**Kick-off: welding robot arm for hire**

A firm that hires out welding cells to steel fabricators needs a six-axis arc welding arm, supplied on a stand with wire feeder, torch and seam sensor. Its units go from customer to customer. They are leant on and driven into clamps, and torn torch cables are the commonest damage. We plan 300 a year.

**Work**
- Payload 10 kg at the tool flange; reach 2010 mm from the slewing axis to the wrist centre.
- Slewing at least 150° each way. The first three axes reach 190°/s, the last two 300°/s.
- Return to a taught point within ±0.1 mm.

**Fitting in**
- The rail carriage has a 600 mm square deck, with M16 threads at the corners of a 464 mm square. It carries up to 400 kg.
- A bed 450 mm high runs beside it, and the arm must slew over that.
- Supply is 380 V, three-phase. Drives and controls stand in a separate cabinet.
- Tool face to ISO 9409-1-63-4-M6.
- The firm's stock feeder is 245 x 140 x 170 mm and weighs 6 kg. Its torch cable is 20 mm thick, with a 28 mm pin at each end.

**Hard use**
- The feeder's mounting bears 400 N downward anywhere on the feeder.
- A runaway of any of the first three axes into its end of travel must not break a main part.
- Spatter and grinding dust must stay out of the drives.
- The depot changes a torch cable without opening a drive, and resets every axis's zero with one plain gauge.

We are a foundry and machine shop. We can't grind gear teeth, and our mill is too short for a piece of a metre.

The designer's answer:

**What has to be held up**

1. **The worst pose is the arm stretched level.** I estimate 36 kg for the upper arm, 31 for the elbow, 10 for feeder and bracket, 18 for the forearm, 4 for the wrist, and 12.5 for payload, torch and sensor. The shoulder (J2) then holds 9.81 x (36 x 0.4 + 31 x 0.8 + 10 x 0.6 + 18 x 1.45 + 4 x 1.9 + 12.5 x 2.0) = about 1,020 N m. The elbow (J3) holds about 320 N m. The wrist bend (J5) holds 9.81 x (10 x 0.173 + 1.5 x 0.27 + 0.95 x 0.31 + 4 x 0.09) = 27 N m, with the payload's centre at the flange face.

**Where the links lie**

2. **Lengths.** J2 stands 195 mm ahead of the slewing axis and the upper arm is 800 long. The wrist centre lies 1000 along and 175 above the elbow: 195 + 800 + √(1000² + 175²) = 2010 mm.

3. **The elbow's motor rides on the elbow.** A motor and reducer at the shoulder with a parallel link would take 17.5 kg off the elbow, or 137 N m off J2. It would add a rod, a crank and their bearings, in the way of 175° of elbow travel. By my estimate J2 can just bear the load without it.

4. **The torch cable runs inside the forearm and wrist.** Outside, it would be simpler and allow a smaller wrist, but that is the loop that clamps tear off. The 28 mm pin sets the bores: 30 in a fixed steel liner, 37 at the narrowest point of the wrist. The price is a 98 mm wrist drum and a flange 173 mm from J5.

5. **The slewing axis (J1) is hollow too.** A motor on the axis would push the supply cables out into a loop round the base. Instead the motor stands 110 mm off centre and drives a hollow gear on the axis, and cables of 20 and 12 mm rise through a 53 mm sleeve.

6. **A 500 mm stand clears the bed.** It puts the turret's underside at 700 mm, 250 above the bed.

**Drives that fit those bores**

7. **Cycloidal reducers for J1 to J3, hollow strain wave units for J4 to J6.** Their own bearings carry the joints; J5 has a ball bearing at its far side as well. Shafts and bevel gears down the forearm would keep motors out of the wrist, but they need finely finished teeth, which we can't grind. J6 therefore has a frameless motor round the cable.

| Axis | Total ratio | Motor rpm at full speed / limit | Rated output, N m | Holding load, N m |
|---|---|---|---|---|
| J1, 214°/s | 118.7 | 4,235 / 5,000 | 620 | acceleration only |
| J2, 214°/s | 111 | 3,960 / 4,000 | 1,078 | 1,020 |
| J3, 211°/s | 121 | 4,255 / 5,000 | 412 | 320 |
| J4, 211°/s | 120 | 4,220 / 6,000 | 46 | about 30 |
| J5, 352°/s | 100 | 5,870 / 6,000 | 30 | 27 |
| J6, 352°/s | 50 | 2,930 | 22 | small |

   J4 and J5 include their belts, 24 to 36 and 24 to 30 teeth. J4's bearing takes 849 N m of tilt; I estimate 750 at J3's peak.

8. **Bolted joints carry torque by friction.** At J2, twelve M12 at 45 kN on a 112 mm circle hold 12 x 45,000 x 0.12 x 0.056 = 3,630 N m against a peak of 2,695. At J1 to J3 a dowel only sets the angle; it lies in a slot that points at the pilot, so the two don't fight.

**Castings, and which metal**

9. **Iron below the shoulder, aluminium beyond it.** Base and turret are ductile iron for stiffness. An iron upper arm would add about 30 kg and 120 N m, which takes J2 past its rating. In A356 with 9 mm walls, J2's peak gives about 23 MPa in the shank, taken as a box. At 300 a year, sand castings give hollow links without long welds or costly dies.

**Surviving the customer**

10. **Stops.** J1's peak of 1,860 N m at 155 mm radius is 12 kN. On the 22 mm nose of a tough steel pin, 20.5 mm from its root, that gives 235 MPa. A harder runaway is meant to bend the pin, which is fitted from above. J2 and J3 meet polyurethane blocks; J2's takes 17.7 kN on a face of about 1,250 mm², or 14 MPa.

11. **Feeder bracket: 8 mm steel.** With 400 N at the feeder's rear end plus its own weight, the moment is 138 N m. Across the lower screw holes that is 134 MPa, against a yield of 235.

12. **Cables twist over length.** The torch cable is held only at its pins: (120 + 250)° over 1.2 m is 308°/m, within the 360°/m of torsion cable. The supply cables see 170° over 0.6 m. The two wrist leads wind round the liner between ties and a clamp. Five leads cross the elbow in free loops to keyed couplings.

13. **Seals.** The covers over the drives have nitrile gaskets and the cycloidal reducers O-rings; the strain wave units are bought sealed. The input seals of J2 and J3 run at up to 8.9 m/s (40 mm at 4,255 rpm), so they are fluororubber.

**Making**
- Base, turret, upper arm, elbow housing and cover, neck, fork, wrist, side covers and battery cover: sand cast, then machined. Both joint seats of the upper arm are cut in one clamping, so the axes are parallel. At about a metre it goes on the router.
- Gear and pinion: hobbed and case-hardened; only the gear's seat and the pinion's bore are ground. The flanks stay as hobbed, so each gear's teeth are thinned by 0.1 mm.
- Shafts, sleeves, bushes, sleeve collar, J4 hub, J5 pulley, trunnion, stop pin and tool flange: turned from bar or tube. The torch liner is bent from drawn tube.
- Plates, caps, brackets and gaskets: laser-cut, some bent. The stand is welded from plate and a 400 mm square tube.
- Bought: motors, reducers, belts, bearings, seals, connectors, junction box, feeder, torch and sensor.

**Assembly and service**
- Join the J1 reducer, turret and base upside down, then stand them on the riser.
- Fit the J1 motor, the J2 drive and the upper arm. Build the elbow on a bench and screw it to the arm, then add hub, liner and neck. Fit the finished wrist into the fork on a bench, and screw the fork to the neck. Draw in the harness before its cover goes on.
- The torch cable slides in from the tool flange; no drive is opened.
- Each axis has a pair of notches that take a 5 mm blade at zero.
- J1 to J3 can be filled with grease on one side and drained on the other.
- A new J4 belt must pass round the cable sleeve, so the torch cable is drawn and two leads are unplugged first.

**Check against the brief**
- Reach 2010 mm: met.
- Payload 10 kg: not yet shown. With its centre at the flange face J5 has about 3 N m left and J2 about 5 %, less than my masses may be out. The links must be weighed before release; if J2's load passes 1,078 N m, the upper arm or elbow must be lightened. A load further out must be lighter.
- Slewing: met, ±170°.
- Speeds: met, at least 211 and 352°/s. J2 has only 1 % of motor speed in hand.
- ±0.1 mm: missed when J1 comes back from the other side. The 0.2 mm play in J1's gears alone is 0.13 mm at full reach (0.2 / 84 / 36.75 x 2010), and the arc minute of lost motion that such reducers may have is 0.58 mm (0.00029 x 2010). The controller must therefore be set to bring J1 to each taught point from one side, as robots are rated; the whole arm is then to be tested.
- Carriage: met. The foot is 520 mm square, with holes on 464. The mass is 321 kg: 230 for the arm, 13 for feeder, torch and sensor, 78 for the stand. My link-by-link estimate is 14 kg higher, still under 400.
- Bed: met, with 250 mm to the turret.
- 380 V: met, with motors of the 400 V class on the cabinet's drives.
- Tool face: met, with four M6 on 63 mm and a 40 mm recess. The flange's locating hole is reamed to 6 H7 and left open, and the torch's 6 mm dowel is pressed into the torch mount. A dowel fixed in the flange would keep out every tool that has a pin of its own.
- Stock feeder and torch cable: the sizes fit, with the 28 mm pin in bores of 30. The feeder's M6 holes on 130 x 80 mm, its socket 55 mm up, and the cable's length and torsion rating are assumed; the firm must confirm them.
- 400 N on the feeder: met, 134 MPa in the bracket.
- Runaway: not met at J1, J2 or J3. The stops bear the peak torques to which the drives are limited; full motor torque and impact energy are to be tested. But the stretched arm at 214°/s carries about 910 J (½ x 131 kg m² x 3.73²), and at 17.7 kN J2's block takes 370 at most, pressed flat over 21 mm. At 8.1 kN J3's takes 170 of about 210 (½ x 31 kg m² x 3.68²). The rest strikes the castings and J4's bearing. J2 and J3 need stops that crush over a longer way, sized from that energy, the spinning rotors', the arm's weight and the motor's push, and gentle enough for J4's bearing, at the cost of some travel. About J1 the same masses lie 195 mm further out and carry about 1,220 J (½ x 176 kg m² x 3.73²). Its pin yields only at about 5,900 N m (1,860 x 750 / 235), which puts about 1,600 on J4's bearing (5,900 / 176 x 47 kg m²), nearly twice its limit. J1 needs a softer stop too; whether its pin bends before the lug in the base breaks is to be tested.
- Dust and spatter: to be tested.
- Cable change and zero setting: met; the cable leaves by the tool flange, and one 5 mm blade fits all six axes.
- Open weak spots: the seam sensor's hose still hangs outside the forearm, 900 mm long between its clips, and can be torn off; it needs a guard or a breakaway coupling. J4's tilt margin is about 13 %, to be worked out again from the weighed links. The solid ends of the upper arm's shank are hard to feed in casting, so the first one is to be X-rayed.

The model that follows still has the short blocks and the stiff pin. They must change before its release.

design.py (build123d, millimetres) builds the pieces and their assembly, and ends with product, the parts list, where each made piece names the folder of its shop programs. Its other words: bodies: what moves as one, the first standing still; joins: how the copies of a body hold; joints: a tree, each at 0 in the pose drawn; couples: gears, screws, belts and cables; cables: drawn only; order: each copy with the way it comes from, and how far; show: about six seconds of the product at work; stands: false if it is held, hung or bolted down; mounted: what a wall, door or bench holds; yearly: how many are made in a year; spec: the ratings, loads, sizes and flows of such a product; drives: what moves each axis; tools: tool points with their payload. Part 1 of 5:

FILE: design.py
"""Six-axis hollow-wrist arc welding arm, 2010 reach, 10 kg, with feeder, torch and seam sensor, on its riser."""
import math
from collections import namedtuple
from functools import cache

from build123d import *


X, Y, Z = Vector(1, 0, 0), Vector(0, 1, 0), Vector(0, 0, 1)
UP, DOWN = (Align.CENTER, Align.CENTER, Align.MIN), (Align.CENTER, Align.CENTER, Align.MAX)
PITCH = {3: 0.5, 4: 0.7, 5: 0.8, 6: 1, 8: 1.25, 10: 1.5, 12: 1.75, 16: 2}  # ISO coarse threads
CLEAR = {3: 3.4, 4: 4.5, 5: 5.5, 6: 6.6, 8: 9, 10: 11, 12: 13.5, 16: 18}  # ISO 273 clearance holes
HEAD = {3: (5.5, 2.5), 4: (7, 3), 5: (8.5, 4), 6: (10, 5), 8: (13, 6), 10: (16, 8), 12: (18, 10), 16: (24, 14)}  # ISO 4762 head and key
DRAFT = 1.5  # of sand-cast walls
BLEND, SMALL_BLEND, ARM_BLEND = 6, 3, 20  # where the bodies of a casting meet
PLAY = 0.04  # off every spigot
BIG_PLAY = 0.08  # more round the two largest reducers, whose bores are milled
LEAD = 0.5  # lead-in of bores and shaft ends
ZERO_WIDE, ZERO_DEEP, ZERO_LONG = 5, 5, 8  # each joint has a pair of notches; at its zero a 5 mm gauge blade enters both

Holes = namedtuple("Holes", "at out d depth thread sink")
Bore = namedtuple("Bore", "at out steps")
Groove = namedtuple("Groove", "at out ring")
Notch = namedtuple("Notch", "mouth end out deep")
Striker = namedtuple("Striker", "x angle r tip")
Cycloid = namedtuple("Cycloid", "flange body thick depth height pcd screw nose nose_pcd nose_screws nose_screw ratio")
Wave = namedtuple("Wave", "flange body thick depth height pcd screw nose nose_pcd nose_screws nose_screw bore shaft hub hub_end hub_pcd hub_screw")
Servo = namedtuple("Servo", "frame length thick pilot pcd screw shaft shaft_end key")
Belt = namedtuple("Belt", "teeth driver driven")


def polar(r, angle):
    return Vector(r * math.cos(math.radians(angle)), r * math.sin(math.radians(angle)))


def upright(r, angle):
    """The same in the plane of the arm, from +x toward +z."""
    return Plane.XZ.from_local_coords(polar(r, angle))


def facing(at, out):
    """The plane of a face: through at, looking along out."""
    x = X if abs(out.X) < 0.9 else Y
    return Plane(Vector(at), x_dir=x - out * x.dot(out), z_dir=out)


def ring(at, out, pcd, count, start=0):
    """The points of a bolt circle on that face."""
    return [facing(at, out).from_local_coords(polar(pcd / 2, start + 360 * k / count)) for k in range(count)]


def grid(at, out, wide, high):
    """The four corners of a hole pattern on that face."""
    return [facing(at, out).from_local_coords((u * wide / 2, v * high / 2)) for u, v in ((1, 1), (-1, 1), (-1, -1), (1, -1))]


def tapped(at, out, m, thread, through=False):
    return Holes([Vector(p) for p in at], out, m, thread if through else thread + 3 * PITCH[m], thread, None)


def drilled(at, out, d, depth, sink=None):
    """sink: diameter and depth of a counterbore."""
    return Holes([Vector(p) for p in at], out, d, depth, 0, sink)


def zero_notch(at, out, toward, r, deep=ZERO_LONG, long=ZERO_DEEP):
    """An open notch in a rim of radius r, from the face through at down; its mouth and its end lie on its floor."""
    floor = Vector(at) - out * deep
    return Notch(floor + toward * (r + ZERO_WIDE), floor + toward * (r - long + ZERO_WIDE / 2), out, deep)


def anvils(at, striker, *angles):
    """The faces for a joint's two buffers, which the striker meets just beyond those angles."""
    faces = []
    for angle, side in zip(sorted(angles), (-1, 1)):
        along, back = (upright(1, striker.angle + angle + side * turn) for turn in (OVERRUN, OVERRUN + 90))
        faces.append(Plane(Vector(at) + along * striker.r + back * (STRIKER_WIDE / 2 + BUFFER[2]) + Y * (striker.tip - BUFFER[1] / 2), x_dir=along, z_dir=-back))
    return faces


def buffer_threads(faces):
    return [tapped([face.from_local_coords((s * BUFFER_SCREWS / 2, 0)) for s in (-1, 1)], face.z_dir, 6, 14) for face in faces]


def over(holes, grip, sink=None, depth=None):
    """Clearance holes in a piece that lies grip thick over those threads."""
    return drilled([p + holes.out * grip for p in holes.at], holes.out, CLEAR[holes.d], depth or grip, sink)


def hull(circles, grow=0):
    """The outline that a band takes round circles (x, y, r), given counter-clockwise."""
    rounds = [(Vector(x, y), r + grow) for x, y, r in circles]
    pairs = list(zip(rounds, rounds[1:] + rounds[:1]))
    normals = [math.degrees(math.atan2((b - a).Y, (b - a).X) - math.acos((ra - rb) / (b - a).length)) for (a, ra), (b, rb) in pairs]
    edges = []
    for k, ((a, ra), (b, rb)) in enumerate(pairs):
        start, turn = normals[k - 1], (normals[k] - normals[k - 1]) % 360
        edges.append(Edge.make_three_point_arc(*(a + polar(ra, start + turn * t) for t in (0, 0.5, 1))))
        edges.append(Edge.make_line(a + polar(ra, normals[k]), b + polar(rb, normals[k])))
    return Face(Wire(edges))


def corners(x0, x1, y0, y1, r):
    """The circles of a rectangle with round corners."""
    return [(x1 - r, y0 + r, r), (x1 - r, y1 - r, r), (x0 + r, y1 - r, r), (x0 + r, y0 + r, r)]


def lean(height, angle=DRAFT):
    """What draft takes off a wall over that height."""
    return height * math.tan(math.radians(angle))


def belt_span(belt):
    """Centre distance of an endless belt on its two pulleys."""
    r1, r2 = (n * BELT_PITCH / math.tau for n in (belt.driver, belt.driven))
    b = belt.teeth * BELT_PITCH - math.pi * (r1 + r2)
    return (b + math.sqrt(b * b - 8 * (r2 - r1) ** 2)) / 4


SHOULDER_X, SHOULDER_Z, UPPER_ARM, ELBOW_RISE, FOREARM = 195, 422, 800, 175, 1000
POSE = {"J1": 120, "J2": 76, "J3": -32, "J4": -35, "J5": 54, "J6": 0}
RANGE = {"J1": (-170, 170), "J2": (-95, 130), "J3": (-90, 85), "J4": (-120, 120), "J5": (-100, 120), "J6": (-250, 250)}
SPEED = {"J1": 214, "J2": 214, "J3": 211, "J4": 211, "J5": 352, "J6": 352}

# ---- Bought drives
J1_UNIT = Cycloid(250, 199, 25, 20, 56, 232, 10, 160, 130, 9, 12, 36.75)
J2_UNIT = Cycloid(244, 182, 25, 22, 45, 224, 10, 150, 112, 12, 12, 111)
J3_UNIT = Cycloid(190, 145, 20, 20, 38, 172, 8, 115, 86, 8, 10, 121)
WAVE_40 = Wave(175, 140, 13, 38, 29, 158, 6, 118, 76, 12, 6, 46, 54, 78, 46, 71, 4)  # bears a tilting moment of 849 N m; the forearm asks 750 at the peak of J3
WAVE_25 = Wave(95, 80, 8, 26, 22, 88, 3, 70, 56, 8, 4, 41, 45, 52, 29, 46.5, 3)
WAVE_20 = Wave(95, 74, 8, 25.5, 19, 84, 3, 62, 46, 8, 4, 21, 26, 34, 31.5, 27.5, 3)
J4_RATIO, J5_RATIO, J6_RATIO = 80, 80, 50
CASE_SCREWS, HUB_SCREWS = 12, 6
J1_MOTOR, J2_MOTOR, J3_MOTOR = (Servo(130, length, 12, 110, 145, 8, 22, 48, 6) for length in (215, 255, 195))
J4_MOTOR, J5_MOTOR = (Servo(60, length, 7, 50, 70, 5, 14, 30, 5) for length in (130, 112))
LARGE_PILOT = 5  # height of a large motor's pilot
SHAFT_COLLAR = 8  # from a large motor's flange to the shoulder of its shaft
MOTOR_SEAT = 92  # from a cycloidal reducer's seat to its motor's flange
BELT_PITCH, BELT_WIDE, BELT_LAND, BELT_BACK = 5, 9, 0.57, 1.17  # HTD 5M
GROOVE_WIDE, GROOVE_DEEP, PULLEY_FACE, PULLEY_HUB, PULLEY_RIM = 3.2, 2.2, 11, 8, 1.5
J4_BELT, J5_BELT = Belt(62, 24, 36), Belt(148, 24, 30)
DOWEL, DOWEL_DEEP, DOWEL_GRIP = 8, 10, 0.02  # the hole that keeps a dowel is reamed so much under size
DOWEL_TRAVEL = 0.3  # a dowel that only clocks a part lies in a slot, which points at the pilot or the other dowel and gives it so much either way
BUFFER, BUFFER_PLATE, BUFFER_SCREWS = (50, 32, 25), 4, 28  # polyurethane block on a steel plate
STRIKER_WIDE, ANVIL_T, ANVIL_STOCK, OVERRUN = 40, 30, 1.5, 2  # J2 and J3 stop both ways, so many degrees past their limits: a cast striker on the arm meets a buffer on a cast anvil
J2_STRIKER, J3_STRIKER = Striker(0, 0, 152, -66), Striker(UPPER_ARM, 195, 127, -69)
ORING_CORD, ORING_GROOVE = 2.5, (3.3, 2)  # squeezed by a fifth
J1_CARRIER_RING, CARRIER_RING, J1_MOTOR_RING = 90, 50, 104  # bores of the O-rings
WASHERS = {12: (24, 13, 2.5), 10: (20, 10.5, 2)}  # ISO 7089, 300 HV
JOURNAL_PLAY, BOND_GAP = 0.1, 0.15  # of a cable sleeve in its bush, and of a tube in a glued seat
GASKET, GASKET_FITTED = 1, 0.85
WIPER_CORD, WIPER_GROOVE = 1.5, (2, 1.25)  # O-rings that wipe a slowly turning tube; width of their groove, and its depth from the tube
GLANDS, GLAND_PITCH, GLAND_STUD = {16: (19, 22), 20: (24, 26), 32: (36, 34)}, 1.5, 8  # EN 62444, by thread: across flats, and height
HYBRID, WRIST_LEAD, TRUNK_D, HOSE_D = 10, 8, 20, 20  # leads with power, brake and encoder cores, for J4 and for J5 and J6; the power trunk; the sensor's hose
CLIP_WIDE, CLIP_T, CLIP_REACH = 20, 2.5, 21  # DIN 3016 clips hold the hose on both sides of J4

# ---- Riser: the welded stand on the rail carriage
RISER_HIGH, RISER_TOP, RISER_TOP_T, RISER_FOOT, RISER_FOOT_T = 500, 450, 20, 520, 15
COLUMN, COLUMN_WALL, COLUMN_R, RISER_HOLE, ANCHORS = 400, 6, 15, 300, 464

# ---- Base: z = 0 is its foot, the connector box lies toward -x
FOOT, FOOT_T, FOOT_R, FOOT_BOLTS = 370, 25, 28, 320
BASE_R, BASE_HIGH, BASE_WALL = 189, 196, 10
DECK_LOW, DECK_TOP, DECK_BOSS_R, DECK_BOSS_LOW, DECK_BOSS_TOP = 121, 134, 94, 118, 148
BOX_BACK, BOX_WIDE, BOX_HIGH, WINDOW_Z, WINDOW = -270, 250, 130, 66, (196, 76)
STOP_R, STOP_ANGLE = 155, 50  # the J1 stop pin on the turret; it meets the lug in the base at 171 either way
LUG_WIDE, LUG_FROM, LUG_TOP, LUG_FOOT, LUG_FLANGE = 18, 129, 193, (44, 157), 7
TURRET_Z = 200
J1_FACE = TURRET_Z - J1_UNIT.height
SLEEVE_D, SLEEVE_BORE, SLEEVE_COLLAR, SLEEVE_TOP, SLEEVE_GRIP = 60, 53, (64, 6), 275, 0.08
FOOT_HOLES = drilled(grid((0, 0, FOOT_T), Z, FOOT_BOLTS, FOOT_BOLTS), Z, CLEAR[16], FOOT_T, (32, 2))
FOOT_DOWELS = drilled([(170, y, 0) for y in (-132, 132)], -Z, 12, 16)
FOOT_DOWEL_HOLE, FOOT_DOWEL_SLOT = (FOOT_DOWELS._replace(at=[p]) for p in FOOT_DOWELS.at)  # one dowel places the foot, the other only clocks it
LIFTING_HOLES = tapped(grid((0, 0, FOOT_T), Z, 256, 346), Z, 10, FOOT_T, True)
BASE_DRAINS = [drilled([Y * s * BASE_R + Z * (DECK_TOP + 4.2)], Y * s, 8, 22) for s in (-1, 1)]  # from the well to the outside
BASE_ZERO = zero_notch((0, 0, BASE_HIGH), Z, -Y, BASE_R - 5)
GUTTER, PORT_R, PORT_ANGLE, PORT_Z, PORT_PITCH, OUTLET_PITCH = (84, 4), 39.5, 100, 104, 1, 1.5  # J1's old grease leaves under the reducer, by a tube to the drum's wall
BASE_RECESS = Bore((0, 0, DECK_BOSS_TOP), Z, [(J1_UNIT.nose, DECK_BOSS_TOP - J1_FACE), (GUTTER[0], DECK_BOSS_TOP - J1_FACE + GUTTER[1])])
GREASE_PORT = tapped([polar(PORT_R, PORT_ANGLE) + Z * DECK_BOSS_LOW], -Z, 8, 10)._replace(depth=J1_FACE - GUTTER[1] - DECK_BOSS_LOW)
GREASE_OUTLET = tapped([polar(BASE_R - 2, PORT_ANGLE) + Z * PORT_Z], polar(1, PORT_ANGLE), 16, BASE_WALL + 2, True)
BASE_BORE = Bore((0, 0, DECK_BOSS_LOW), -Z, [(SLEEVE_D, J1_FACE - DECK_BOSS_LOW)])
J1_NOSE = tapped(ring((0, 0, J1_FACE), -Z, J1_UNIT.nose_pcd, J1_UNIT.nose_screws), -Z, J1_UNIT.nose_screw, 22)
BASE_NOSE_HOLES = over(J1_NOSE, J1_FACE - DECK_BOSS_LOW)
BASE_DOWEL = drilled([(-J1_UNIT.nose_pcd / 2, 0, J1_FACE)], Z, DOWEL, DOWEL_DEEP)
BASE_GROOVE = Groove((0, 0, J1_FACE), Z, J1_CARRIER_RING)
EARTH_ANGLE, LUG = 220, (8.5, 5.3, 1.7, 20, 4.8)  # ring terminal: palm, hole, thickness, length, barrel
EARTH_THREAD, EARTH_WASHER = tapped([polar(72, EARTH_ANGLE) + Z * DECK_BOSS_LOW], -Z, 5, 10), (10, 5.3, 0.6)  # DIN 6798 A
PLATE, PLATE_T = (232, 112), 5  # connector plate
PLATE_THREADS = tapped([p for wide in (216, 72) for p in grid((BOX_BACK, 0, WINDOW_Z), -X, wide, 96)], -X, 5, 10)
POWER_AT, ENCODER_AT = -30, 73  # the sockets, along the plate
POWER_FLANGE, POWER_CUT, POWER_SCREWS = (143, 43, 5), (112, 35), (130, 32)  # EN 175301-801, size 24B
SOCKET_D, SOCKET_SQUARE, SOCKET_SCREWS = 44.5, 50.8, 39.7  # MIL-DTL-5015, shell 28
PAD = 3  # a machined face stands so far out of its casting
FLOOR_R, FLOOR_T, FLOOR_Z, FLOOR_PCD, FLOOR_LUG = 177, 2, 7, 342, (10, 18)  # a smooth floor under the trunks' loops, on four cast lugs
FLOOR_THREADS = tapped(ring((0, 0, FLOOR_Z), -Z, FLOOR_PCD, 4, 45), -Z, 5, 9)
TRUNK_CLAMP, TRUNK_CLAMP_SCREWS, TRUNK_CLAMP_AT, CLAMP_PLATE = (50, 30, 36), 33, 85, 3  # DIN 3015-1 size 3; it grips the power trunk so far behind the plate
STAY_WIDE, STAY_T, STAY_R, STAY_FOOT, STAY_SCREWS = 56, 3, 3, 36, (30, 31)  # its bracket, which comes out with the plate
BAY_AT = Vector(-231, 0, BOX_HIGH + PAD)  # battery and board lie on the connector box, under a cover of their own and away from the 400 V
BAY, BAY_HIGH, BAY_WALL, BAY_ROOM_R, BAY_SCREWS = (70, 180), 40, 5, 20, (57, 167)
BOARD, BOARD_T, BOARD_AT, BOARD_SCREWS, STANDOFF, STANDOFF_STUD = (60, 50), 1.6, BAY_AT - Y * 22, (52, 42), 6, 5
BATTERY, BATTERY_AT, BATTERY_SCREWS = (32, 52, 18), BAY_AT + Y * 47, 62
BAY_THREADS = tapped(grid(BAY_AT, Z, *BAY_SCREWS), Z, 4, 10)
STANDOFF_THREADS = tapped(grid(BOARD_AT, Z, *BOARD_SCREWS[::-1]), Z, 3, 7)
BATTERY_THREADS = tapped([BATTERY_AT + Y * s * BATTERY_SCREWS / 2 for s in (-1, 1)], Z, 3, 7)
BAY_HOLE = drilled([BAY_AT - Y * 71], Z, 20, 16)
RISER_THREADS = tapped(grid((0, 0, 0), Z, FOOT_BOLTS, FOOT_BOLTS), Z, 16, RISER_TOP_T, True)
RISER_DOWELS = drilled(FOOT_DOWELS.at, Z, FOOT_DOWELS.d - DOWEL_GRIP, RISER_TOP_T)

# ---- Turret: in the base's heights; the upper arm lies toward -y
DISC_R, DISC_TOP, DISC_EDGE, DISC_CEILING, SKIRT_R, DISC_HUB_R = 184, 274, 10, 262, 173, 130
GEAR_MODULE, PINION_TEETH, GEAR_TEETH, BACKLASH = 2, 26, 84, 0.1  # off each gear; play of the pilots, place of the bores and runout after hardening take 0.13 of the 0.2 at worst
J1_MOTOR_ANGLE, J1_MOTOR_Z = 110, 286
J1_MOTOR_AT = polar(GEAR_MODULE * (PINION_TEETH + GEAR_TEETH) / 2, J1_MOTOR_ANGLE) + Z * J1_MOTOR_Z
GEAR_Z, GEAR_WIDE, GEAR_SEAT, GEAR_SEAT_D, GEAR_BORE, GEAR_PCD = 238, 14, 3, 104, 66, 86
PINION_Z, PINION_WIDE, PINION_HUB, END_WASHER = 236, 18, 38, (30, 3)
PINION_LONG = J1_MOTOR_Z - SHAFT_COLLAR - PINION_Z
CHAMBER_D, SEAL_BOSS_R, SEAL_BOSS_TOP = 184, 50, 283
J2_SEAT, RING_R, RING_BACK_R, RING_STEP, RING_ROOM, MOTOR_WALL = -60, 124, 102, -18, 174, 26
J2_MOTOR_Y = J2_SEAT + MOTOR_SEAT
PEDESTAL, GUSSET_T = (85, 228), 14
GUSSET = [(-70, 262, 8), (150, 262, 8), (150, 470, 30), (-68, 356, 12)]
JUNCTION, JUNCTION_AT = (81, 160, 100), Vector(-150, 20, DISC_TOP + PAD)  # the box stands on its long side, with its lid to the rear; glands and terminals need this size, which overhangs the disc
JUNCTION_FEET, JUNCTION_FOOT_R = [(47, -70), (47, 30), (25, 87), (0, -87)], 7
J2_AT = Vector(SHOULDER_X, 0, SHOULDER_Z)
MOTOR_STEPS = [(J2_MOTOR.pilot, 6), (62, 16), (46, MOTOR_WALL)]  # pilot, lip seal, input hub
TURRET_J1_BORE = Bore((0, 0, TURRET_Z), -Z, [(J1_UNIT.body + BIG_PLAY, J1_UNIT.depth + 1)])
TURRET_SEAL_BORE = Bore((0, 0, DISC_CEILING), -Z, [(80, 10), (64, SEAL_BOSS_TOP - DISC_CEILING)])
TURRET_PINION_BORE = Bore(J1_MOTOR_AT, Z, [(J1_MOTOR.pilot, LARGE_PILOT + ORING_GROOVE[1]), (62, 60)])
TURRET_J2_BORE = Bore(J2_AT + Y * J2_SEAT, -Y, [(J2_UNIT.body + BIG_PLAY, J2_UNIT.depth + 1)])
TURRET_MOTOR_BORE = Bore(J2_AT + Y * J2_MOTOR_Y, Y, MOTOR_STEPS)
J1_CASE = tapped(ring((0, 0, TURRET_Z), -Z, J1_UNIT.pcd, CASE_SCREWS, 15), -Z, J1_UNIT.screw, 18)
J2_CASE = tapped(ring(TURRET_J2_BORE.at, -Y, J2_UNIT.pcd, CASE_SCREWS, 15), -Y, J2_UNIT.screw, 18)
J1_MOTOR_THREADS = tapped(ring(J1_MOTOR_AT, Z, J1_MOTOR.pcd, 4, J1_MOTOR_ANGLE + 45), Z, J1_MOTOR.screw, 15)
J2_MOTOR_THREADS = tapped(ring(TURRET_MOTOR_BORE.at, Y, J2_MOTOR.pcd, 4, 45), Y, J2_MOTOR.screw, 15)
JUNCTION_THREADS = tapped([JUNCTION_AT + Vector(p) for p in JUNCTION_FEET], Z, 5, 9.5)
STOP_BODY, STOP_NOSE, STOP_HEAD, STOP_ROOT, STOP_SLEEVE = 34, (22, 40), (40, 5), 3, 32  # a tough pin, dropped in from above; its nose bends and takes up a runaway
STOP_TOP, STOP_SCREW_Z, STOP_FLAT = DISC_TOP + PAD, 240, 16
STOP_BORE = Bore(polar(STOP_R, STOP_ANGLE) + Z * TURRET_Z, -Z, [(STOP_BODY, STOP_TOP - TURRET_Z)])
STOP_THREAD = tapped([polar(DISC_R, STOP_ANGLE) + Z * STOP_SCREW_Z], polar(1, STOP_ANGLE), 8, 14, True)
J2_ANVILS = anvils(J2_AT, J2_STRIKER, *(90 - end for end in RANGE["J2"]))
J2_BUFFER_THREADS = buffer_threads(J2_ANVILS)
TURRET_ZEROS = [zero_notch((0, 0, TURRET_Z), -Z, -Y, DISC_R), zero_notch(TURRET_J2_BORE.at, -Y, Z, RING_R)]
CONDUIT_D, DUCT_SCREWS = 34, 63
SADDLE_AT, SADDLE_ANGLE = Vector(8, -140, DISC_TOP), -60  # holds the conduit down where the arm sweeps over it
SADDLE_THREADS = tapped([SADDLE_AT + polar(s * DUCT_SCREWS / 2, SADDLE_ANGLE + 90) for s in (-1, 1)], Z, 5, 8)
PLUG, PLUG_PITCH, PLUG_LONG = 10, 1, 8  # DIN 906 grease plugs: each reducer is filled on its motor's side and drained on its carrier's
J1_PLUGS = drilled([polar(72, a) + Z * DISC_TOP for a in (180, 275)], Z, PLUG, DISC_TOP - DISC_CEILING)
J2_PLUG = drilled([TURRET_MOTOR_BORE.at - Z * 76], Y, PLUG, MOTOR_WALL)
GEAR_THREADS = tapped(ring((0, 0, GEAR_SEAT), Z, GEAR_PCD, HUB_SCREWS), Z, 5, 8, True)

# ---- Upper arm: x runs from J2 to J3
NOSE_Y = J2_SEAT - J2_UNIT.height  # both carriers' faces
ARM_IN, ARM_OUT, ARM_WALL, ARM_EDGE = NOSE_Y + 4, -190, 9, 9
ARM_MID = -147
# along, half width, half thickness
SHANK = [(20, 106, 38), (100, 93, 39), (190, 80, 39), (300, 73, 39), (420, 70, 39), (540, 68, 39), (640, 69, 39), (720, 75, 39), (785, 84, 38)]
SHANK_ROOM = (128, 696)
ArmEnd = namedtuple("ArmEnd", "x r unit recess well")
ARM_ENDS = [ArmEnd(0, 115, J2_UNIT, 182, 158), ArmEnd(UPPER_ARM, 92, J3_UNIT, 142, 118)]
CAP_Y, CAP_T, WELL_Y, SEAT_DEEP = -170, 2, -129, 2
DUCT_Z, DUCT_Y, DUCT_X, DUCT_WIDE, DUCT_HIGH, DUCT_FLANGE, DUCT_T = 16, -191, (172, 640), 42, 37, 18, 1.5  # harness cover
LAND = corners(122, 702, DUCT_Z - 40, DUCT_Z + 40, 14)
CORE_WINDOWS = [corners(x - 45, x + 45, DUCT_Z - 17, DUCT_Z + 17, 16) for x in (270, 540)]
CLAMP_X = (146, 668)
DUCT_THREADS = tapped([(x, DUCT_Y, DUCT_Z + s * DUCT_SCREWS / 2) for x in (192, 406, 620) for s in (-1, 1)], -Y, 5, 8)
CLAMP_THREADS = tapped([(x, DUCT_Y, DUCT_Z + s * DUCT_SCREWS / 2) for x in CLAMP_X for s in (-1, 1)], -Y, 5, 8)
ARM_RECESSES = [Bore((e.x, ARM_IN, 0), Y, [(e.unit.nose, ARM_IN - NOSE_Y)]) for e in ARM_ENDS]
ARM_GROOVES = [Groove((e.x, NOSE_Y, 0), Y, CARRIER_RING) for e in ARM_ENDS]
NOSES = [tapped(ring((e.x, NOSE_Y, 0), -Y, e.unit.nose_pcd, e.unit.nose_screws, 180 / e.unit.nose_screws), -Y, e.unit.nose_screw, 22) for e in ARM_ENDS]
ARM_NOSE_HOLES = [over(holes, NOSE_Y - WELL_Y) for holes in NOSES]
ARM_SEATS = [(Vector(e.x, y, 0), d) for e in ARM_ENDS for y, d in ((CAP_Y, e.recess - 2), (WELL_Y, e.well - 8))]  # for the caps and the screws' heads
ARM_DOWELS = drilled([(e.x - e.unit.nose_pcd / 2, NOSE_Y, 0) for e in ARM_ENDS], Y, DOWEL, DOWEL_DEEP)
CAP_THREADS = [tapped(ring((e.x, CAP_Y, 0), -Y, (e.recess + e.well) / 2 - 1, 4, 45), -Y, 4, 8) for e in ARM_ENDS]
PLUG_WELL, PLUG_WELL_R = 5.5, 13  # cast round each plug, on both sides
ARM_PLUGS = drilled([(e.x, WELL_Y + PLUG_WELL, 0) for e in ARM_ENDS], -Y, PLUG, NOSE_Y - WELL_Y - 2 * PLUG_WELL)
STRIKERS, STRIKER_SLOT = [J2_STRIKER, J3_STRIKER], 4
ARM_ZEROS = [zero_notch((s.x, s.tip, 0), Y, upright(1, s.angle), s.r + BUFFER[0] / 2, STRIKER_SLOT, BUFFER[0] + ZERO_DEEP) for s in STRIKERS]

# ---- Elbow housing: J3 is its y axis, J4 runs along x above it
J3_SEAT = NOSE_Y + J3_UNIT.height
J3_MOTOR_Y = J3_SEAT + MOTOR_SEAT
LOBE_R, LOBE_ROOM, ELBOW_BACK, ELBOW_WALL, BACK_WALL, J4_SEAT, FRONT_WALL = 97, 137, 25, 7, 12, 205, 22
WEB = [(62, -28, 26), (172, 118, 22), (48, 150, 18), (48, 20, 18)]
WEB_Y = (-60, 18)
# along, radius about J4, and place and radius of the bulge round the J4 motor
BARREL = [(ELBOW_BACK, 76, 74, 63), (70, 82, 73, 62), (120, 84, 72, 61), (165, 86, 62, 62), (190, 87.5, 32, 72), (J4_SEAT, 88, 7, 83)]
BACK = [(0, ELBOW_RISE, BARREL[0][1]), (BARREL[0][2], ELBOW_RISE, BARREL[0][3])]
J4_MOTOR_AT = Vector(ELBOW_BACK, belt_span(J4_BELT), ELBOW_RISE)
J4_WINDOW = corners(J4_MOTOR_AT.Y - 35, J4_MOTOR_AT.Y + 33, ELBOW_RISE - 33, ELBOW_RISE + 33, 10)
J4_BEARING, J5_BEARING = (60, 78, 10), (50, 65, 7)  # 61812 and 61810
FLOAT = 0.4  # of these two along their axes; the reducers locate the joints
ELBOW_J3_BORE = Bore((0, J3_SEAT, 0), -Y, [(J3_UNIT.body, J3_UNIT.depth + 1)])
ELBOW_MOTOR_BORE = Bore((0, J3_MOTOR_Y, 0), Y, MOTOR_STEPS)
ELBOW_J4_BORE = Bore((J4_SEAT, 0, ELBOW_RISE), X, [(WAVE_40.body, WAVE_40.depth + 1)])
ELBOW_BEARING_BORE = Bore((ELBOW_BACK, 0, ELBOW_RISE), -X, [(J4_BEARING[1], J4_BEARING[2] + FLOAT), (73, BACK_WALL)])
J3_CASE = tapped(ring(ELBOW_J3_BORE.at, -Y, J3_UNIT.pcd, CASE_SCREWS), -Y, J3_UNIT.screw, 18)
J3_MOTOR_THREADS = tapped(ring(ELBOW_MOTOR_BORE.at, Y, J3_MOTOR.pcd, 4, 45), Y, J3_MOTOR.screw, 16)
J4_CASE = tapped(ring(ELBOW_J4_BORE.at, X, WAVE_40.pcd, CASE_SCREWS), X, WAVE_40.screw, 14)
J3_ANVILS = anvils((0, 0, 0), J3_STRIKER, *(90 + end for end in RANGE["J3"]))
J3_BUFFER_THREADS = buffer_threads(J3_ANVILS)
J3_PLUG = drilled([(0, -12, 0.5 - LOBE_R)], -Z, PLUG, LOBE_R - LOBE_ROOM / 2 + 2)
J4_ZERO_WAY = Y * polar(1, 105).X + Z * polar(1, 105).Y  # between two screws of the reducer
ELBOW_ZEROS = [zero_notch(ELBOW_J3_BORE.at, -Y, upright(1, J3_STRIKER.angle + 90), LOBE_R - 2), zero_notch(ELBOW_J4_BORE.at, X, J4_ZERO_WAY, BARREL[-1][1])]
MOTOR_PLATE_T, SLOT = 5, 4  # the belts are tightened in slots
J4_PLATE = [(-25, -27, 6), (-10, -40, 6), (8, -40, 6), (24.5, -24.5, 6.5), (24.5, 24.5, 6.5), (8, 40, 6), (-10, 40, 6), (-25, 27, 6)]
J4_PLATE_SLOTS = [(u, v) for u in (-8.5, 6.5) for v in (-39.5, 39.5)]
J4_PLATE_THREADS = tapped([J4_MOTOR_AT + Vector(0, u, v) for u, v in J4_PLATE_SLOTS], -X, 5, BACK_WALL, True)
HOOD_DEEP, HOOD_WALL, HOOD_RIM = 42, 6, 13  # elbow cover
HOOD_REBATE = 4  # its rim seats on the housing, metal to metal, on two dowels; the gasket lies in a rebate outside the screws
HOOD_BACK = ELBOW_BACK - HOOD_DEEP
HOOD_DOWELS = drilled([Vector(ELBOW_BACK, c[0] + p.X, c[1] + p.Y) for c, a in zip(BACK, (180, 30)) for p in [polar(c[2] - 8.5, a)]], -X, 5 - DOWEL_GRIP, 8)
HOOD_DOWEL_HOLE, HOOD_DOWEL_SLOT = (drilled([p], X, round(HOOD_DOWELS.d), DOWEL_DEEP) for p in HOOD_DOWELS.at)
HOOD_DOWEL_LINE = (HOOD_DOWELS.at[1] - HOOD_DOWELS.at[0]).normalized()
HOOD_THREADS = tapped([Vector(ELBOW_BACK, c[0] + p.X, c[1] + p.Y) for c, angles in zip(BACK, ((85, 148, 212, 275), (-60, 0, 60))) for p in (polar(c[2] - 8, a) for a in angles)], -X, 5, 11)
HOOD_HOLES = over(HOOD_THREADS, HOOD_DEEP, (9.5, 6))
HOOD_BORE = Bore((HOOD_BACK, 0, ELBOW_RISE), -X, [(52, HOOD_WALL)])
LID_FROM, LID_RIM, LID_T = 57, (3, 15), 2  # the belt is checked and tightened under this lid, beside the feeder's bracket
LID_THREADS = tapped([Vector(HOOD_BACK, BACK[1][0] + p.X, ELBOW_RISE + p.Y) for p in (polar(BACK[1][2] - 8, a) for a in (-90, -30, 30, 90))], -X, 4, 9)
SMALL_PLUG = (22, 16, 11)  # on the back of a small motor
HATCH_AT, HATCH_R, HATCH_WINDOW, HATCH_PCD, HATCH_T = Vector(ELBOW_BACK + J4_MOTOR.length, 138, ELBOW_RISE), 36, 50, 61, 5  # the fingers' way to the J4 motor's plug
HATCH_THREADS = tapped(ring(HATCH_AT, Y, HATCH_PCD, 4, 45), Y, 4, 9)
GLAND_THREAD = tapped([(0, 0, HATCH_T)], Z, 16, HATCH_T, True)
ELBOW_CLIP, ELBOW_CLIP_R, ELBOW_CLIP_ANGLE = tapped([(160, -98, ELBOW_RISE - 20)], -Y, 6, 12), 9, 30  # on a cast boss
BRACKET_THREADS = tapped(grid(HOOD_BORE.at, -X, 80, 84), -X, 6, 14)
COLLAR, COLLAR_PCD, COLLAR_NECK, COLLAR_MOUTH = (74, 8), 64, (56, 20), (50, 11)  # root of the J4 sleeve, with the seat of a grommet
COLLAR_THREADS = tapped(ring(HOOD_BORE.at, -X, COLLAR_PCD, 3, 60), -X, 4, HOOD_WALL, True)
J4_SLEEVE, J4_SLEEVE_END, J4_JOURNAL, J4_BUSH = (45, 1.5), 262, 32, (50, 45, 15)
COLLAR_LAND, J4_SLEEVE_ROOT, SLEEVE_PIN = 3, 8.5, (4, 16)  # the sleeve rocks on a short land, so its bush lines it up; a cross pin keeps it
# The torch cable has a tube of its own, which stands with the elbow: low in the J4 sleeve, under the wrist's two leads, and on the axis from the neck to the fork's gap
LINER, LINER_DROP, LINER_STEP_AT, LINER_BEND, LINER_BEND_R = (32, 1), 4.8, 295, 3, 200
LINER_FROM, LINER_TO = HOOD_BACK - COLLAR_NECK[1] - 3, 793
LINER_LEAD, LINER_LEAD_ANGLE = 1.5, 15  # its front end enters the bush's O-ring out of sight, on a lead-in to ISO 3601-2
LEADS_APART, LEADS_Z = 10, 16  # where they enter the sleeve
TIE, TIE_AT = (9, 1.5), (265, 277)  # two ties hold the leads on the tube, ahead of the sleeve
J4_SHAFT_BORE, J4_SHAFT_D, J4_SHAFT_FLANGE = 47, 63, (84, 6)  # its end is the driven pulley
J4_SHAFT_AT = J4_SEAT - WAVE_40.hub_end
J4_PULLEY_AT = ELBOW_BACK - MOTOR_PLATE_T - 1  # where the motor's pulley begins
J4_BELT_X = J4_PULLEY_AT - PULLEY_HUB - PULLEY_RIM - PULLEY_FACE / 2
J4_SHAFT_LONG = J4_SHAFT_AT - J4_BELT_X + PULLEY_FACE / 2

# ---- Wire feeder and its bracket
BRACKET_T, BRACKET_WIDE, BRACKET_R, SHELF_Z, SHELF_END, BRACKET_TOP, BRACKET_HOLE, BRACKET_CORNER = 8, 110, 10, 97, -335, 228, 76, 10
FEEDER, FEEDER_X, INSULATOR, INSULATOR_SHANK, INSULATOR_WASHER = (245, 140, 170), -215, (20, 10), (8.6, 7), 3
FEEDER_Z = SHELF_Z + BRACKET_T + INSULATOR[1]
FEEDER_THREADS = tapped(grid((FEEDER_X - 30, 0, FEEDER_Z), -Z, 130, 80), -Z, 6, 12)  # behind the elbow's anvil, where a straight driver reaches them
TONGUE_END, TONGUE_LOW = -172, 136  # it carries the leads' coupling out past the upper arm
COUPLING_AT = Vector(HOOD_BACK - BRACKET_T, -158, 178.5)
COUPLING_THREADS = tapped([COUPLING_AT + Z * s * DUCT_SCREWS / 2 for s in (-1, 1)], -X, 5, BRACKET_T, True)

# ---- Forearm: x runs along J4 from above J3
HUB_FACE = J4_SEAT + WAVE_40.height
PILOT = 2  # depth of the recesses that centre on a strain wave unit
HUB_FROM, HUB_TO, HUB_R, HUB_WEB = HUB_FACE - PILOT, 256, 73, 12
HUB_ZERO = zero_notch((HUB_FROM, 0, 0), -X, J4_ZERO_WAY, HUB_R)
NECK_TO, NECK_FLANGE, NECK_FLANGE_T, NECK_PCD, NECK_SPIGOT, NECK_R, NECK_BORE = 546, 136, 12, 122, (96, 4), (54, 50), (92, 85)
NECK_SPIGOT_R = NECK_SPIGOT[0] / 2 - PLAY  # H8/f7 at both ends of the neck, whose faces are turned
J4_NOSE = tapped(ring((HUB_FACE, 0, 0), X, WAVE_40.nose_pcd, WAVE_40.nose_screws), X, WAVE_40.nose_screw, 10)
HUB_THREADS = tapped(ring((HUB_TO, 0, 0), X, NECK_PCD, 8, 22.5), X, 6, 15)
FORK_THREADS = tapped(ring((NECK_TO, 0, 0), -X, NECK_PCD, 8, 22.5), -X, 6, 15)
HUB_DOWEL = drilled([(HUB_TO, 0, -NECK_PCD / 2)], X, 6 - DOWEL_GRIP, 8)
FORK_DOWEL = drilled([(NECK_TO, 0, -NECK_PCD / 2)], -X, 6 - DOWEL_GRIP, 8)
FORK_SIDE, FORK_GAP, FORK_ROOT, FORK_COLLAR = 72, 52, 800, 22
FORK = [(655, -2, 46), (FOREARM, 0, 62), (668, 42, 62)]  # side outline: chin, wrist, hump
FORK_ROOM, FORK_ROOM_SIDE = [(655, -2, 38), (772, -24, 20), (772, 62, 20), (668, 42, 54)], 59
FORK_TUNNEL, FORK_EXIT, FORK_WINDOW, FORK_WINDOW_AT = 72, 48, 64, (10, -6)  # cable ways
CHEEK_POCKET, CHEEK_POCKET_DEEP = [(818, -18, 16), (926, -24, 16), (926, 38, 16), (818, 52, 16)], 11
RIGHT_BOSS, LEFT_BOSS = (54, -38), (45, 46)  # radius and inner face
J5_FACE = -35  # the reducer's output
J5_SEAT = J5_FACE - WAVE_20.height + WAVE_20.thick
J5_AT, J5_BELT_ANGLE = Vector(FOREARM, 0, 0), 10
J5_MOTOR_PLANE = Plane(J5_AT - Y * FORK_SIDE, x_dir=X, z_dir=-Y).location * Rot(0, 0, -J5_BELT_ANGLE) * Pos(-belt_span(J5_BELT), 0, 0)
J5_WINDOW, J5_PLATE = corners(-34, 34, -32, 32, 8), corners(-48, 48, -31, 31, 14)
J5_PLATE_SLOTS = [(u, v) for u in (-40.5, 40.5) for v in (-16, 16)]
J5_PLATE_THREADS = tapped([(J5_MOTOR_PLANE * Pos(u, v)).position for u, v in J5_PLATE_SLOTS], -Y, 5, 9)
FORK_BORE = Bore((NECK_TO, 0, 0), -X, [(NECK_SPIGOT[0], NECK_SPIGOT[1] + 1)])
FORK_J5_BORE = Bore(J5_AT - Y * FORK_SIDE, -Y, [(WAVE_20.flange + 2, FORK_SIDE + J5_SEAT), (WAVE_20.body, FORK_SIDE + RIGHT_BOSS[1])])
TRUNNION_D, TRUNNION_BORE, TRUNNION_FLANGE = 66, 38, (86, 4)
TRUNNION_FLOAT = 0.4  # in its seat: the bearing lines it up with the reducer before its screws are tightened
FORK_TRUNNION_BORE = Bore(J5_AT + Y * FORK_SIDE, Y, [(TRUNNION_D, FORK_SIDE - LEFT_BOSS[1])])
J5_CASE = tapped(ring(J5_AT + Y * J5_SEAT, -Y, WAVE_20.pcd, CASE_SCREWS), -Y, WAVE_20.screw, RIGHT_BOSS[1] - J5_SEAT, True)
TRUNNION_THREADS = tapped(ring(FORK_TRUNNION_BORE.at, Y, 77, HUB_SCREWS), Y, 4, 10)
SIDE_GROW = -lean(FORK_SIDE)  # the outline at the covers' faces
COVER_RIM, COVER_WALL, COVER_INSET = 11, 4, 6
Cover = namedtuple("Cover", "side deep edge grip")
BELT_COVER, CABLE_COVER = Cover(-1, 37, 17, 23), Cover(1, 18, 9, 9)
COVER_FACE = FORK_SIDE + GASKET_FITTED
RIM = hull(FORK, SIDE_GROW - COVER_INSET).outer_wire()
COVER_PLACES, NOTCH = [k / 9 + 0.035 for k in range(9)], 8  # along the rim; each screw head lies in an open notch
COVER_SPOTS = [RIM.position_at(t) for t in COVER_PLACES]
NOTCH_MOUTHS = [RIM.position_at(t) + RIM.tangent_at(t).cross(Z) * 12 for t in COVER_PLACES]
COVER_THREADS = {s: tapped([(p.X, s * FORK_SIDE, p.Y) for p in COVER_SPOTS], Y * s, 4, 9) for s in (-1, 1)}
J5_HUB_Y = J5_FACE - WAVE_20.height - WAVE_20.hub_end
J5_PULLEY_AT = -FORK_SIDE - MOTOR_PLATE_T  # where the motor's pulley begins
J5_BELT_Y = J5_PULLEY_AT - PULLEY_HUB - PULLEY_RIM - PULLEY_FACE / 2
J5_PULLEY_LONG = J5_HUB_Y - J5_BELT_Y + PULLEY_FACE / 2
FORK_ZERO = zero_notch(FORK_J5_BORE.at, -Y, X, FORK[1][2] - 1.5, FORK_SIDE - FORK_GAP)
J6_PLUG_AT, J6_PLUG, J6_PLUG_SCREWS = Vector(775, FORK_SIDE, 24), (18, 28, 13), 36  # where the wrist's leads plug in, under the cable cover
J6_PLUG_THREADS = tapped([J6_PLUG_AT + Z * s * J6_PLUG_SCREWS / 2 for s in (-1, 1)], Y, 3, 7)
J6_PLUGS, J6_PLUGS_OUT = {"motor": (7, 13, 8), "encoder": (-4, 5, 10), "brake": (-10.5, 5, 6)}, 8  # place, width and height; the two slim ones pass the J6 stator in the lead way
LEAD_CLAMP_AT, LEAD_CLAMP, LEAD_CLAMP_PITCH, LEAD_CLAMP_NUT = Vector(650, 50, 0), (20, 36, 24), 20, 4  # a twin clamp on a boss in the motor room ends the twist of J4
LEAD_CLAMP_HOLE = drilled([LEAD_CLAMP_AT + Y * (FORK_SIDE - LEAD_CLAMP_AT.Y)], Y, CLEAR[6], FORK_SIDE - LEAD_CLAMP_AT.Y)
FORK_BACK = (Vector(FORK[1][0] - FORK[2][0], 0, FORK[1][1] - FORK[2][1])).normalized()  # along the cheeks' top edge, from the hump to the wrist
FORK_CLIP_FROM, FORK_CLIP_Y = 150, (FORK_GAP + FORK_SIDE) / 2  # the hose's clip on the left cheek, so far behind J5
FORK_CLIP = tapped([J5_AT - FORK_BACK * FORK_CLIP_FROM + FORK_BACK.cross(Y) * (FORK[1][2] - lean(FORK_CLIP_Y)) + Y * FORK_CLIP_Y], (FORK_BACK.cross(Y) + Y * lean(1)).normalized(), 6, 9.5)

# ---- Wrist: J5 is its y axis, J6 its x axis
EAR_R, EAR_SIDES, EAR_FACES, EAR_GAP = 41, (-34, 41), (J5_FACE - 1.5, 44), 23
YOKE = [(0, 0, EAR_R), (36, 0, 35)]
DRUM_BACK, DRUM_FLOOR, STATOR_X, STATOR_MOUTH, J6_SEAT = 42, 62, 68, 91, 137
DRUM = [(DRUM_BACK, 33), (50, 44), (58, 49), (J6_SEAT, 49)]  # along, radius
DRUM_RELIEF = RIGHT_BOSS[0] + 3.5  # where the drum swings round the fork's right boss
STATOR, ROTOR, WINDINGS = (76, 58, 18), (57, 52, 20), (71, 59.5, 26)  # outside, bore, length
# Encoder and brake are piloted and screwed on the reducer's back, and go in and out with it
BRAKE, READER_LONG, BRAKE_PCD, ENCODER_RING, READER_GAP, READER_PILOT = (79.8, 11), 8, 74, (66, 60, 4), 0.5, (70, 1)
J6_HUB_X, J6_BACK_X = J6_SEAT - WAVE_25.hub_end, J6_SEAT - WAVE_25.depth
J6_SHAFT_LONG, J6_SHAFT_FLAT = 41, 28.5
J6_FACE = J6_SEAT + WAVE_25.height
J6_BUSH, J6_BUSH_NOSE, J6_BUSH_GRIP = (48, 16), (44, 6), 0.1  # its seat and its nose, which is the cable's bell mouth
WRIST_BORE = Bore((J6_SEAT, 0, 0), X, [(WAVE_25.body, J6_SEAT - STATOR_MOUTH), (STATOR[0], J6_SEAT - STATOR_X), (WINDINGS[0] + 2, J6_SEAT - DRUM_FLOOR),
                                       (J6_BUSH[0], J6_SEAT - DRUM_FLOOR + J6_BUSH[1]), (J6_BUSH_NOSE[0] + 0.5, J6_SEAT - DRUM_BACK + 2)])
WRIST_RECESS = Bore((0, EAR_FACES[0], 0), -Y, [(WAVE_20.nose, J5_FACE - EAR_FACES[0])])
EAR_SEAT, EAR_CAP, EAR_CAP_Y = -EAR_GAP - 2, (60, 2.5), EAR_GAP + 1.5  # a cap shuts the leads' room in the left ear

WRIST_BEARING_BORE = Bore((0, EAR_FACES[1], 0), Y, [(J5_BEARING[1], J5_BEARING[2] + FLOAT), (EAR_CAP[0], EAR_FACES[1] - EAR_CAP_Y), (56, EAR_FACES[1] - EAR_SEAT)])
J5_NOSE = tapped(ring((0, J5_FACE, 0), Y, WAVE_20.nose_pcd, WAVE_20.nose_screws), Y, WAVE_20.nose_screw, 8)
WRIST_NOSE_HOLES = over(J5_NOSE, EAR_SEAT - J5_FACE)
J6_CASE = tapped(ring(WRIST_BORE.at, X, WAVE_25.pcd, CASE_SCREWS, 15), X, WAVE_25.screw, 8)
BRAKE_THREADS = tapped(ring((0, 0, -WAVE_25.depth), -Z, BRAKE_PCD, 3, -45), -Z, 3, 8, True)
# From the left ear along the drum's wall, outside all that turns; beside the stator it is 7 x 14, and passes the plugs of encoder and brake
LEAD_WAY, LEAD_WAY_DEEP, LEAD_WAY_WIDE = [(26, 31.5), (50, 31.5), (64, 40.5), (J6_SEAT + 10, 40.5)], 9, (18, 18, 14)
WRIST_EARTH_R, WRIST_EARTH_ANGLE, EARTH_BAY_X, EARTH_BAY_R, EARTH_SPOT = 31.5, -38, 57, 5.5, (9, 1)  # the wrist's earth screw, in a bay of the lead way behind the stator
WRIST_EARTH = tapped([Plane.YZ.offset(EARTH_BAY_X - EARTH_SPOT[1]).from_local_coords(polar(WRIST_EARTH_R, WRIST_EARTH_ANGLE))], X, 4, 8)
SMALL_LUG, SMALL_EARTH_WASHER = (8, 4.3, 0.8, 15, 3.4), (8, 4.3, 1.2)
WRIST_ZEROS = [zero_notch(WRIST_BORE.at, X, Z, DRUM[-1][1]), zero_notch((J6_SEAT, -DRUM[-1][1], 0), -Y, -X, J6_SEAT - DRUM_RELIEF, 3.5, 15)]
FLANGE_D, FLANGE_T, FLANGE_COLLAR, FLANGE_RECESS, FLANGE_PCD = 80, 14, (86, 6), (40, 6), 63  # ISO 9409-1-63-4-M6
J6_SLEEVE, J6_JOURNAL, J6_SLEEVE_FROM, J6_SLEEVE_SEAT = (40, 1), 14, 52, 6
J6_NOSE = tapped(ring((0, 0, 0), Z, WAVE_25.nose_pcd, WAVE_25.nose_screws, 22.5), Z, WAVE_25.nose_screw, 8)
FLANGE_HOLES = over(J6_NOSE, FLANGE_T, (7.5, 4.5))
FLANGE_THREADS = tapped(ring((0, 0, FLANGE_T), Z, FLANGE_PCD, 4, 45), Z, 6, FLANGE_T, True)
FLANGE_DOWEL_HOLE = drilled([(FLANGE_PCD / 2, 0, FLANGE_T)], Z, 6, 8)  # 6 H7, left open: each tool brings its own pin
FLANGE_ZERO = zero_notch((0, 0, -PILOT), -Z, Y, FLANGE_COLLAR[0] / 2, 6)

# ---- Torch and seam sensor: z runs along J6 from the tool flange
MOUNT_D, MOUNT_LONG, MOUNT_FLAT, MOUNT_GRIP = 80, 50, 36, 15
TORCH_CABLE, POWER_PIN = 20, (28, 15)  # a finished cable, with a pin at each end, slides in from the tool flange
TORCH_BODY, NECK_D, SWAN_AT, SWAN_R, SWAN_ANGLE, NOZZLE = (38, 134), 20, 204, 120, 22, (26, 72)
SWAN_END = Pos(0, SWAN_R, SWAN_AT) * Rot(-SWAN_ANGLE, 0, 0) * Pos(0, -SWAN_R, 0)
SENSOR, SENSOR_PLATE_T, SENSOR_PLATE_WIDE, SENSOR_KNEE, SENSOR_TILT, SENSOR_LEG = (96, 62, 140), 8, 44, 56, -6, 112
MOUNT_THREADS = tapped([(0, -MOUNT_FLAT, z) for z in (20, 40)], -Y, 5, 10)
MOUNT_DOWEL = drilled([(FLANGE_PCD / 2, 0, 0)], -Z, 6 - DOWEL_GRIP, 6)
SENSOR_FRAME = Pos(0, -MOUNT_FLAT, SENSOR_KNEE) * Rot(SENSOR_TILT, 0, 0)
SENSOR_THREADS = tapped(grid((0, -SENSOR_PLATE_T, 65), Y, 26, 70), Y, 4, 8)


# ======== Features
def drill(*patterns):
    """Cuts holes; a thread stands at its major diameter, with its tap drill beyond it."""
    for h in patterns:
        with Locations(*(facing(p, h.out) for p in h.at)):
            Cylinder(h.d / 2, h.thread or h.depth, align=DOWN, mode=Mode.SUBTRACT)
            if h.thread and h.depth > h.thread:
                Cylinder(round(h.d - PITCH[h.d] + 0.01, 1) / 2, h.depth, align=DOWN, mode=Mode.SUBTRACT)
            if h.sink:
                with Locations((0, 0, -h.sink[1])):
                    Cylinder(h.sink[0] / 2, h.sink[1] + 2, align=UP, mode=Mode.SUBTRACT)


def dowel_slots(holes, along):
    """Cuts a slot for each dowel: close across, and with room along that line."""
    outline = hull([(s * DOWEL_TRAVEL, 0, (holes.d + PLAY) / 2) for s in (-1, 1)])
    extrude([Plane(p, x_dir=along, z_dir=holes.out) * outline for p in holes.at], holes.depth, -holes.out, mode=Mode.SUBTRACT)


def spun(profile, plane=Plane.XY, mode=Mode.ADD):
    """Revolves a profile of (radius, height) about the plane's normal; a point with a third value is reached on an arc about that centre."""
    points = list(dict.fromkeys(profile))
    place = lambda p: plane.from_local_coords((p[0], 0, p[1]))
    edges = []
    for a, b in zip(points, points[1:] + points[:1]):
        start, end, centre = place(a), place(b), b[2:] and place(b[2])
        edges.append(Edge.make_three_point_arc(start, centre + (start + end - centre * 2).normalized() * (end - centre).length, end) if b[2:] else Edge.make_line(start, end))
    revolve(Face(Wire(edges)), Axis(plane.origin, plane.z_dir), mode=mode)


def bore(*bores):
    """Cuts stepped bores, each with a lead-in at its mouth."""
    for b in bores:
        mouth = b.steps[0][0] / 2
        profile, top = [(0, 1), (mouth + LEAD + 1, 1)], -LEAD
        for d, depth in b.steps:
            profile += [(d / 2, top), (d / 2, -depth)]
            top = -depth
        spun(profile + [(0, top)], facing(b.at, b.out), Mode.SUBTRACT)


def groove(*grooves):
    """Cuts face grooves for O-rings."""
    for g in grooves:
        low, high = ((g.ring + ORING_CORD + s * ORING_GROOVE[0]) / 2 for s in (-1, 1))
        spun([(low, 0), (high, 0), (high, -ORING_GROOVE[1]), (low, -ORING_GROOVE[1])], facing(g.at, g.out), Mode.SUBTRACT)


def notch(*notches):
    for n in notches:
        floor = facing(n.end, n.out)
        mouth = floor.to_local_coords(n.mouth)
        extrude(floor * hull([(0, 0, ZERO_WIDE / 2), (mouth.X, mouth.Y, ZERO_WIDE / 2)]), n.deep + 1, n.out, mode=Mode.SUBTRACT)


def boss(at, out, r, high, mode=Mode.ADD, draft=DRAFT, stock=0):
    """A drafted round boss whose top, of radius r, lies at that point; subtracted, a drafted pocket with its floor there."""
    spun([(0, stock), (r - lean(stock, draft), stock), (r + lean(high, draft), -high), (0, -high)], facing(at, out), mode)


def slab(outline, plane, low, high, edge=0):
    """An outline on the parting plane, drafted to both sides, with rounded edges."""
    with BuildPart() as part:
        for amount in (low, high):
            face = plane * outline
            extrude(face if amount > 0 else -face, abs(amount), taper=DRAFT)
        if edge:
            faces = part.faces().filter_by(plane).sort_by(Axis(plane.origin, plane.z_dir))
            fillet(faces[0].edges() + faces[-1].edges(), edge)
    return part.part


def anvil(face, at, parting, low, high, ear):
    """The block for a buffer, on an ear of the housing round at; the ear reaches from low to high about the parting, and has those radii at tip and root."""
    tip = face.origin.Y - BUFFER[1] / 2
    block = Pos(face.origin.X, face.origin.Z) * Rot(0, 0, math.degrees(math.atan2(face.z_dir.Z, face.z_dir.X))) * hull(corners(-ANVIL_T, ANVIL_STOCK, -BUFFER[0] / 2 - 1, BUFFER[0] / 2 + 1, 3))
    extrude(-(Plane.XZ.offset(-tip) * block), parting - tip, taper=-DRAFT)
    middle = face.origin - face.z_dir * (ANVIL_T - ANVIL_STOCK) / 2
    root = (middle + Vector(at)) / 2
    add(slab(hull([(middle.X, middle.Z, ear[0]), (root.X, root.Z, ear[1])]), Plane.XZ.offset(-parting), parting - high, parting - low, 3))


def buffer_seats(faces):
    with Locations(*faces):
        Box(BUFFER[0] + 10, BUFFER[1] + 2, 5, align=UP, mode=Mode.SUBTRACT)


def disc(r, x=0, y=0):
    return Face(Wire.make_circle(r, Plane((x, y, 0))))


def involute(teeth):
    """The outline of a 20 degree spur gear, with a tooth on +x."""
    pitch = GEAR_MODULE * teeth / 2
    base, root, tip = pitch * math.cos(math.radians(20)), pitch - 1.25 * GEAR_MODULE, pitch + GEAR_MODULE
    roll = lambda r: math.tan(a := math.acos(min(base / r, 1))) - a
    half = lambda r: math.degrees((math.pi * GEAR_MODULE / 2 - BACKLASH) / (2 * pitch) + roll(pitch) - roll(r))
    radii = [root + (tip - root) * k / 5 for k in range(6)]
    edges = []
    for k in range(teeth):
        at, step = 360 * k / teeth, 360 / teeth
        edges += [Edge.make_spline([polar(r, at - half(r)) for r in radii]),
                  Edge.make_three_point_arc(*(polar(tip, at + s * half(tip)) for s in (-1, 0, 1))),
                  Edge.make_spline([polar(r, at + half(r)) for r in radii[::-1]]),
                  Edge.make_three_point_arc(polar(root, at + half(root)), polar(root, at + step / 2), polar(root, at + step - half(root)))]
    return Face(Wire(edges))


def pulley_r(teeth):
    """Radius over a pulley's teeth."""
    return round(teeth * BELT_PITCH / math.tau - BELT_LAND, 2)


def belt_grooves(teeth, z):
    """Cuts the round-bottomed HTD grooves from z up, the first on +x."""
    floor = pulley_r(teeth) - GROOVE_DEEP + GROOVE_WIDE / 2
    groove = hull([(floor, 0, GROOVE_WIDE / 2), (floor + 3, 0, GROOVE_WIDE / 2)])
    extrude([Pos(0, 0, z) * Rot(0, 0, 360 * k / teeth) * groove for k in range(teeth)], PULLEY_FACE, mode=Mode.SUBTRACT)


def keyway_depth(shaft, key):
    """From the axis to the floor of a DIN 6885 hub keyway."""
    return shaft / 2 + key / 2 - 0.2


def keyway(shaft, key, z, long):
    """Cuts a hub keyway toward +x."""
    with Locations((0, 0, z)):
        Box(keyway_depth(shaft, key), key, long, align=(Align.MIN, Align.CENTER, Align.MIN), mode=Mode.SUBTRACT)


# ======== Riser
def make_riser_top():
    with BuildPart() as plate:
        extrude(hull(corners(-RISER_TOP / 2, RISER_TOP / 2, -RISER_TOP / 2, RISER_TOP / 2, 20)), -RISER_TOP_T)
        Hole(RISER_HOLE / 2)
        drill(RISER_THREADS, RISER_DOWELS)
    return plate.part


def make_riser_column():
    with BuildPart() as tube:
        with BuildSketch():
            RectangleRounded(COLUMN, COLUMN, COLUMN_R)
            RectangleRounded(COLUMN - 2 * COLUMN_WALL, COLUMN - 2 * COLUMN_WALL, COLUMN_R - COLUMN_WALL, mode=Mode.SUBTRACT)
        extrude(amount=RISER_HIGH - RISER_TOP_T - RISER_FOOT_T)
    return tube.part


def make_riser_foot():
    with BuildPart() as plate:
        extrude(hull(corners(-RISER_FOOT / 2, RISER_FOOT / 2, -RISER_FOOT / 2, RISER_FOOT / 2, 20)), RISER_FOOT_T)
        Hole(RISER_HOLE / 2)
        with GridLocations(ANCHORS, ANCHORS, 2, 2):
            Hole(CLEAR[16] / 2)
    return plate.part


# ======== Base
BAY_OUTLINE = corners(-BAY[0] / 2, BAY[0] / 2, -BAY[1] / 2, BAY[1] / 2, 6)
BAY_ROOM = corners(BAY_WALL - BAY[0] / 2, BAY[0] / 2 - BAY_WALL, BAY_WALL - BAY[1] / 2, BAY[1] / 2 - BAY_WALL, BAY_ROOM_R)


def base_body(stock=0, box_stock=0):
    """Foot, drum and connector box as cast, with the well above the deck; stock lies on the faces that are machined."""
    top_r = BASE_R - lean(BASE_HIGH)
    with BuildPart() as body:
        extrude(Pos(0, 0, -stock) * hull(corners(-FOOT / 2, FOOT / 2, -FOOT / 2, FOOT / 2, FOOT_R), lean(stock)), FOOT_T + stock, taper=DRAFT)
        with BuildPart() as box:
            extrude(Pos(0, 0, -stock) * hull(corners(BOX_BACK - 10, -100, -BOX_WIDE / 2, BOX_WIDE / 2, 2), lean(stock)), BOX_HIGH + stock, taper=DRAFT)
            fillet(box.faces().sort_by(Axis.Z)[-1].edges().filter_by(Axis.X), 1)
            split(bisect_by=Plane.YZ.offset(BOX_BACK - box_stock))
        spun([(0, -stock), (BASE_R + lean(stock), -stock), (top_r, BASE_HIGH - 2), (top_r - 2, BASE_HIGH), (0, BASE_HIGH)])
        fillet(body.edges(Select.NEW).filter_by(GeomType.CIRCLE).filter_by_position(Axis.Z, FOOT_T - 1, FOOT_T + 1), BLEND)
        spun([(0, BASE_HIGH), (top_r - BASE_WALL + 2, BASE_HIGH), (top_r - BASE_WALL, DECK_TOP + 5), (top_r - BASE_WALL - 5, DECK_TOP), (DECK_BOSS_R + 8, DECK_TOP),
              (DECK_BOSS_R, DECK_BOSS_TOP), (DECK_BOSS_R - lean(stock, 10), DECK_BOSS_TOP + stock), (0, DECK_BOSS_TOP + stock)], mode=Mode.SUBTRACT)
        for wide, top, to in ((LUG_WIDE, LUG_TOP, top_r - 4), (*LUG_FOOT, top_r - 6), (LUG_FOOT[0], LUG_TOP, LUG_FROM + LUG_FLANGE)):  # the lug, its foot and its inner flange
            extrude(-(Pos(0, 0, top) * Rot(0, 0, STOP_ANGLE + 180) * hull(corners(LUG_FROM, to, -wide / 2, wide / 2, 3))), top - DECK_TOP + 1, taper=-DRAFT)
        extrude(Pos(BAY_AT - Z * (PAD + 1)) * hull(BAY_OUTLINE, 1), PAD + 1 + stock, taper=DRAFT)
    return body.part
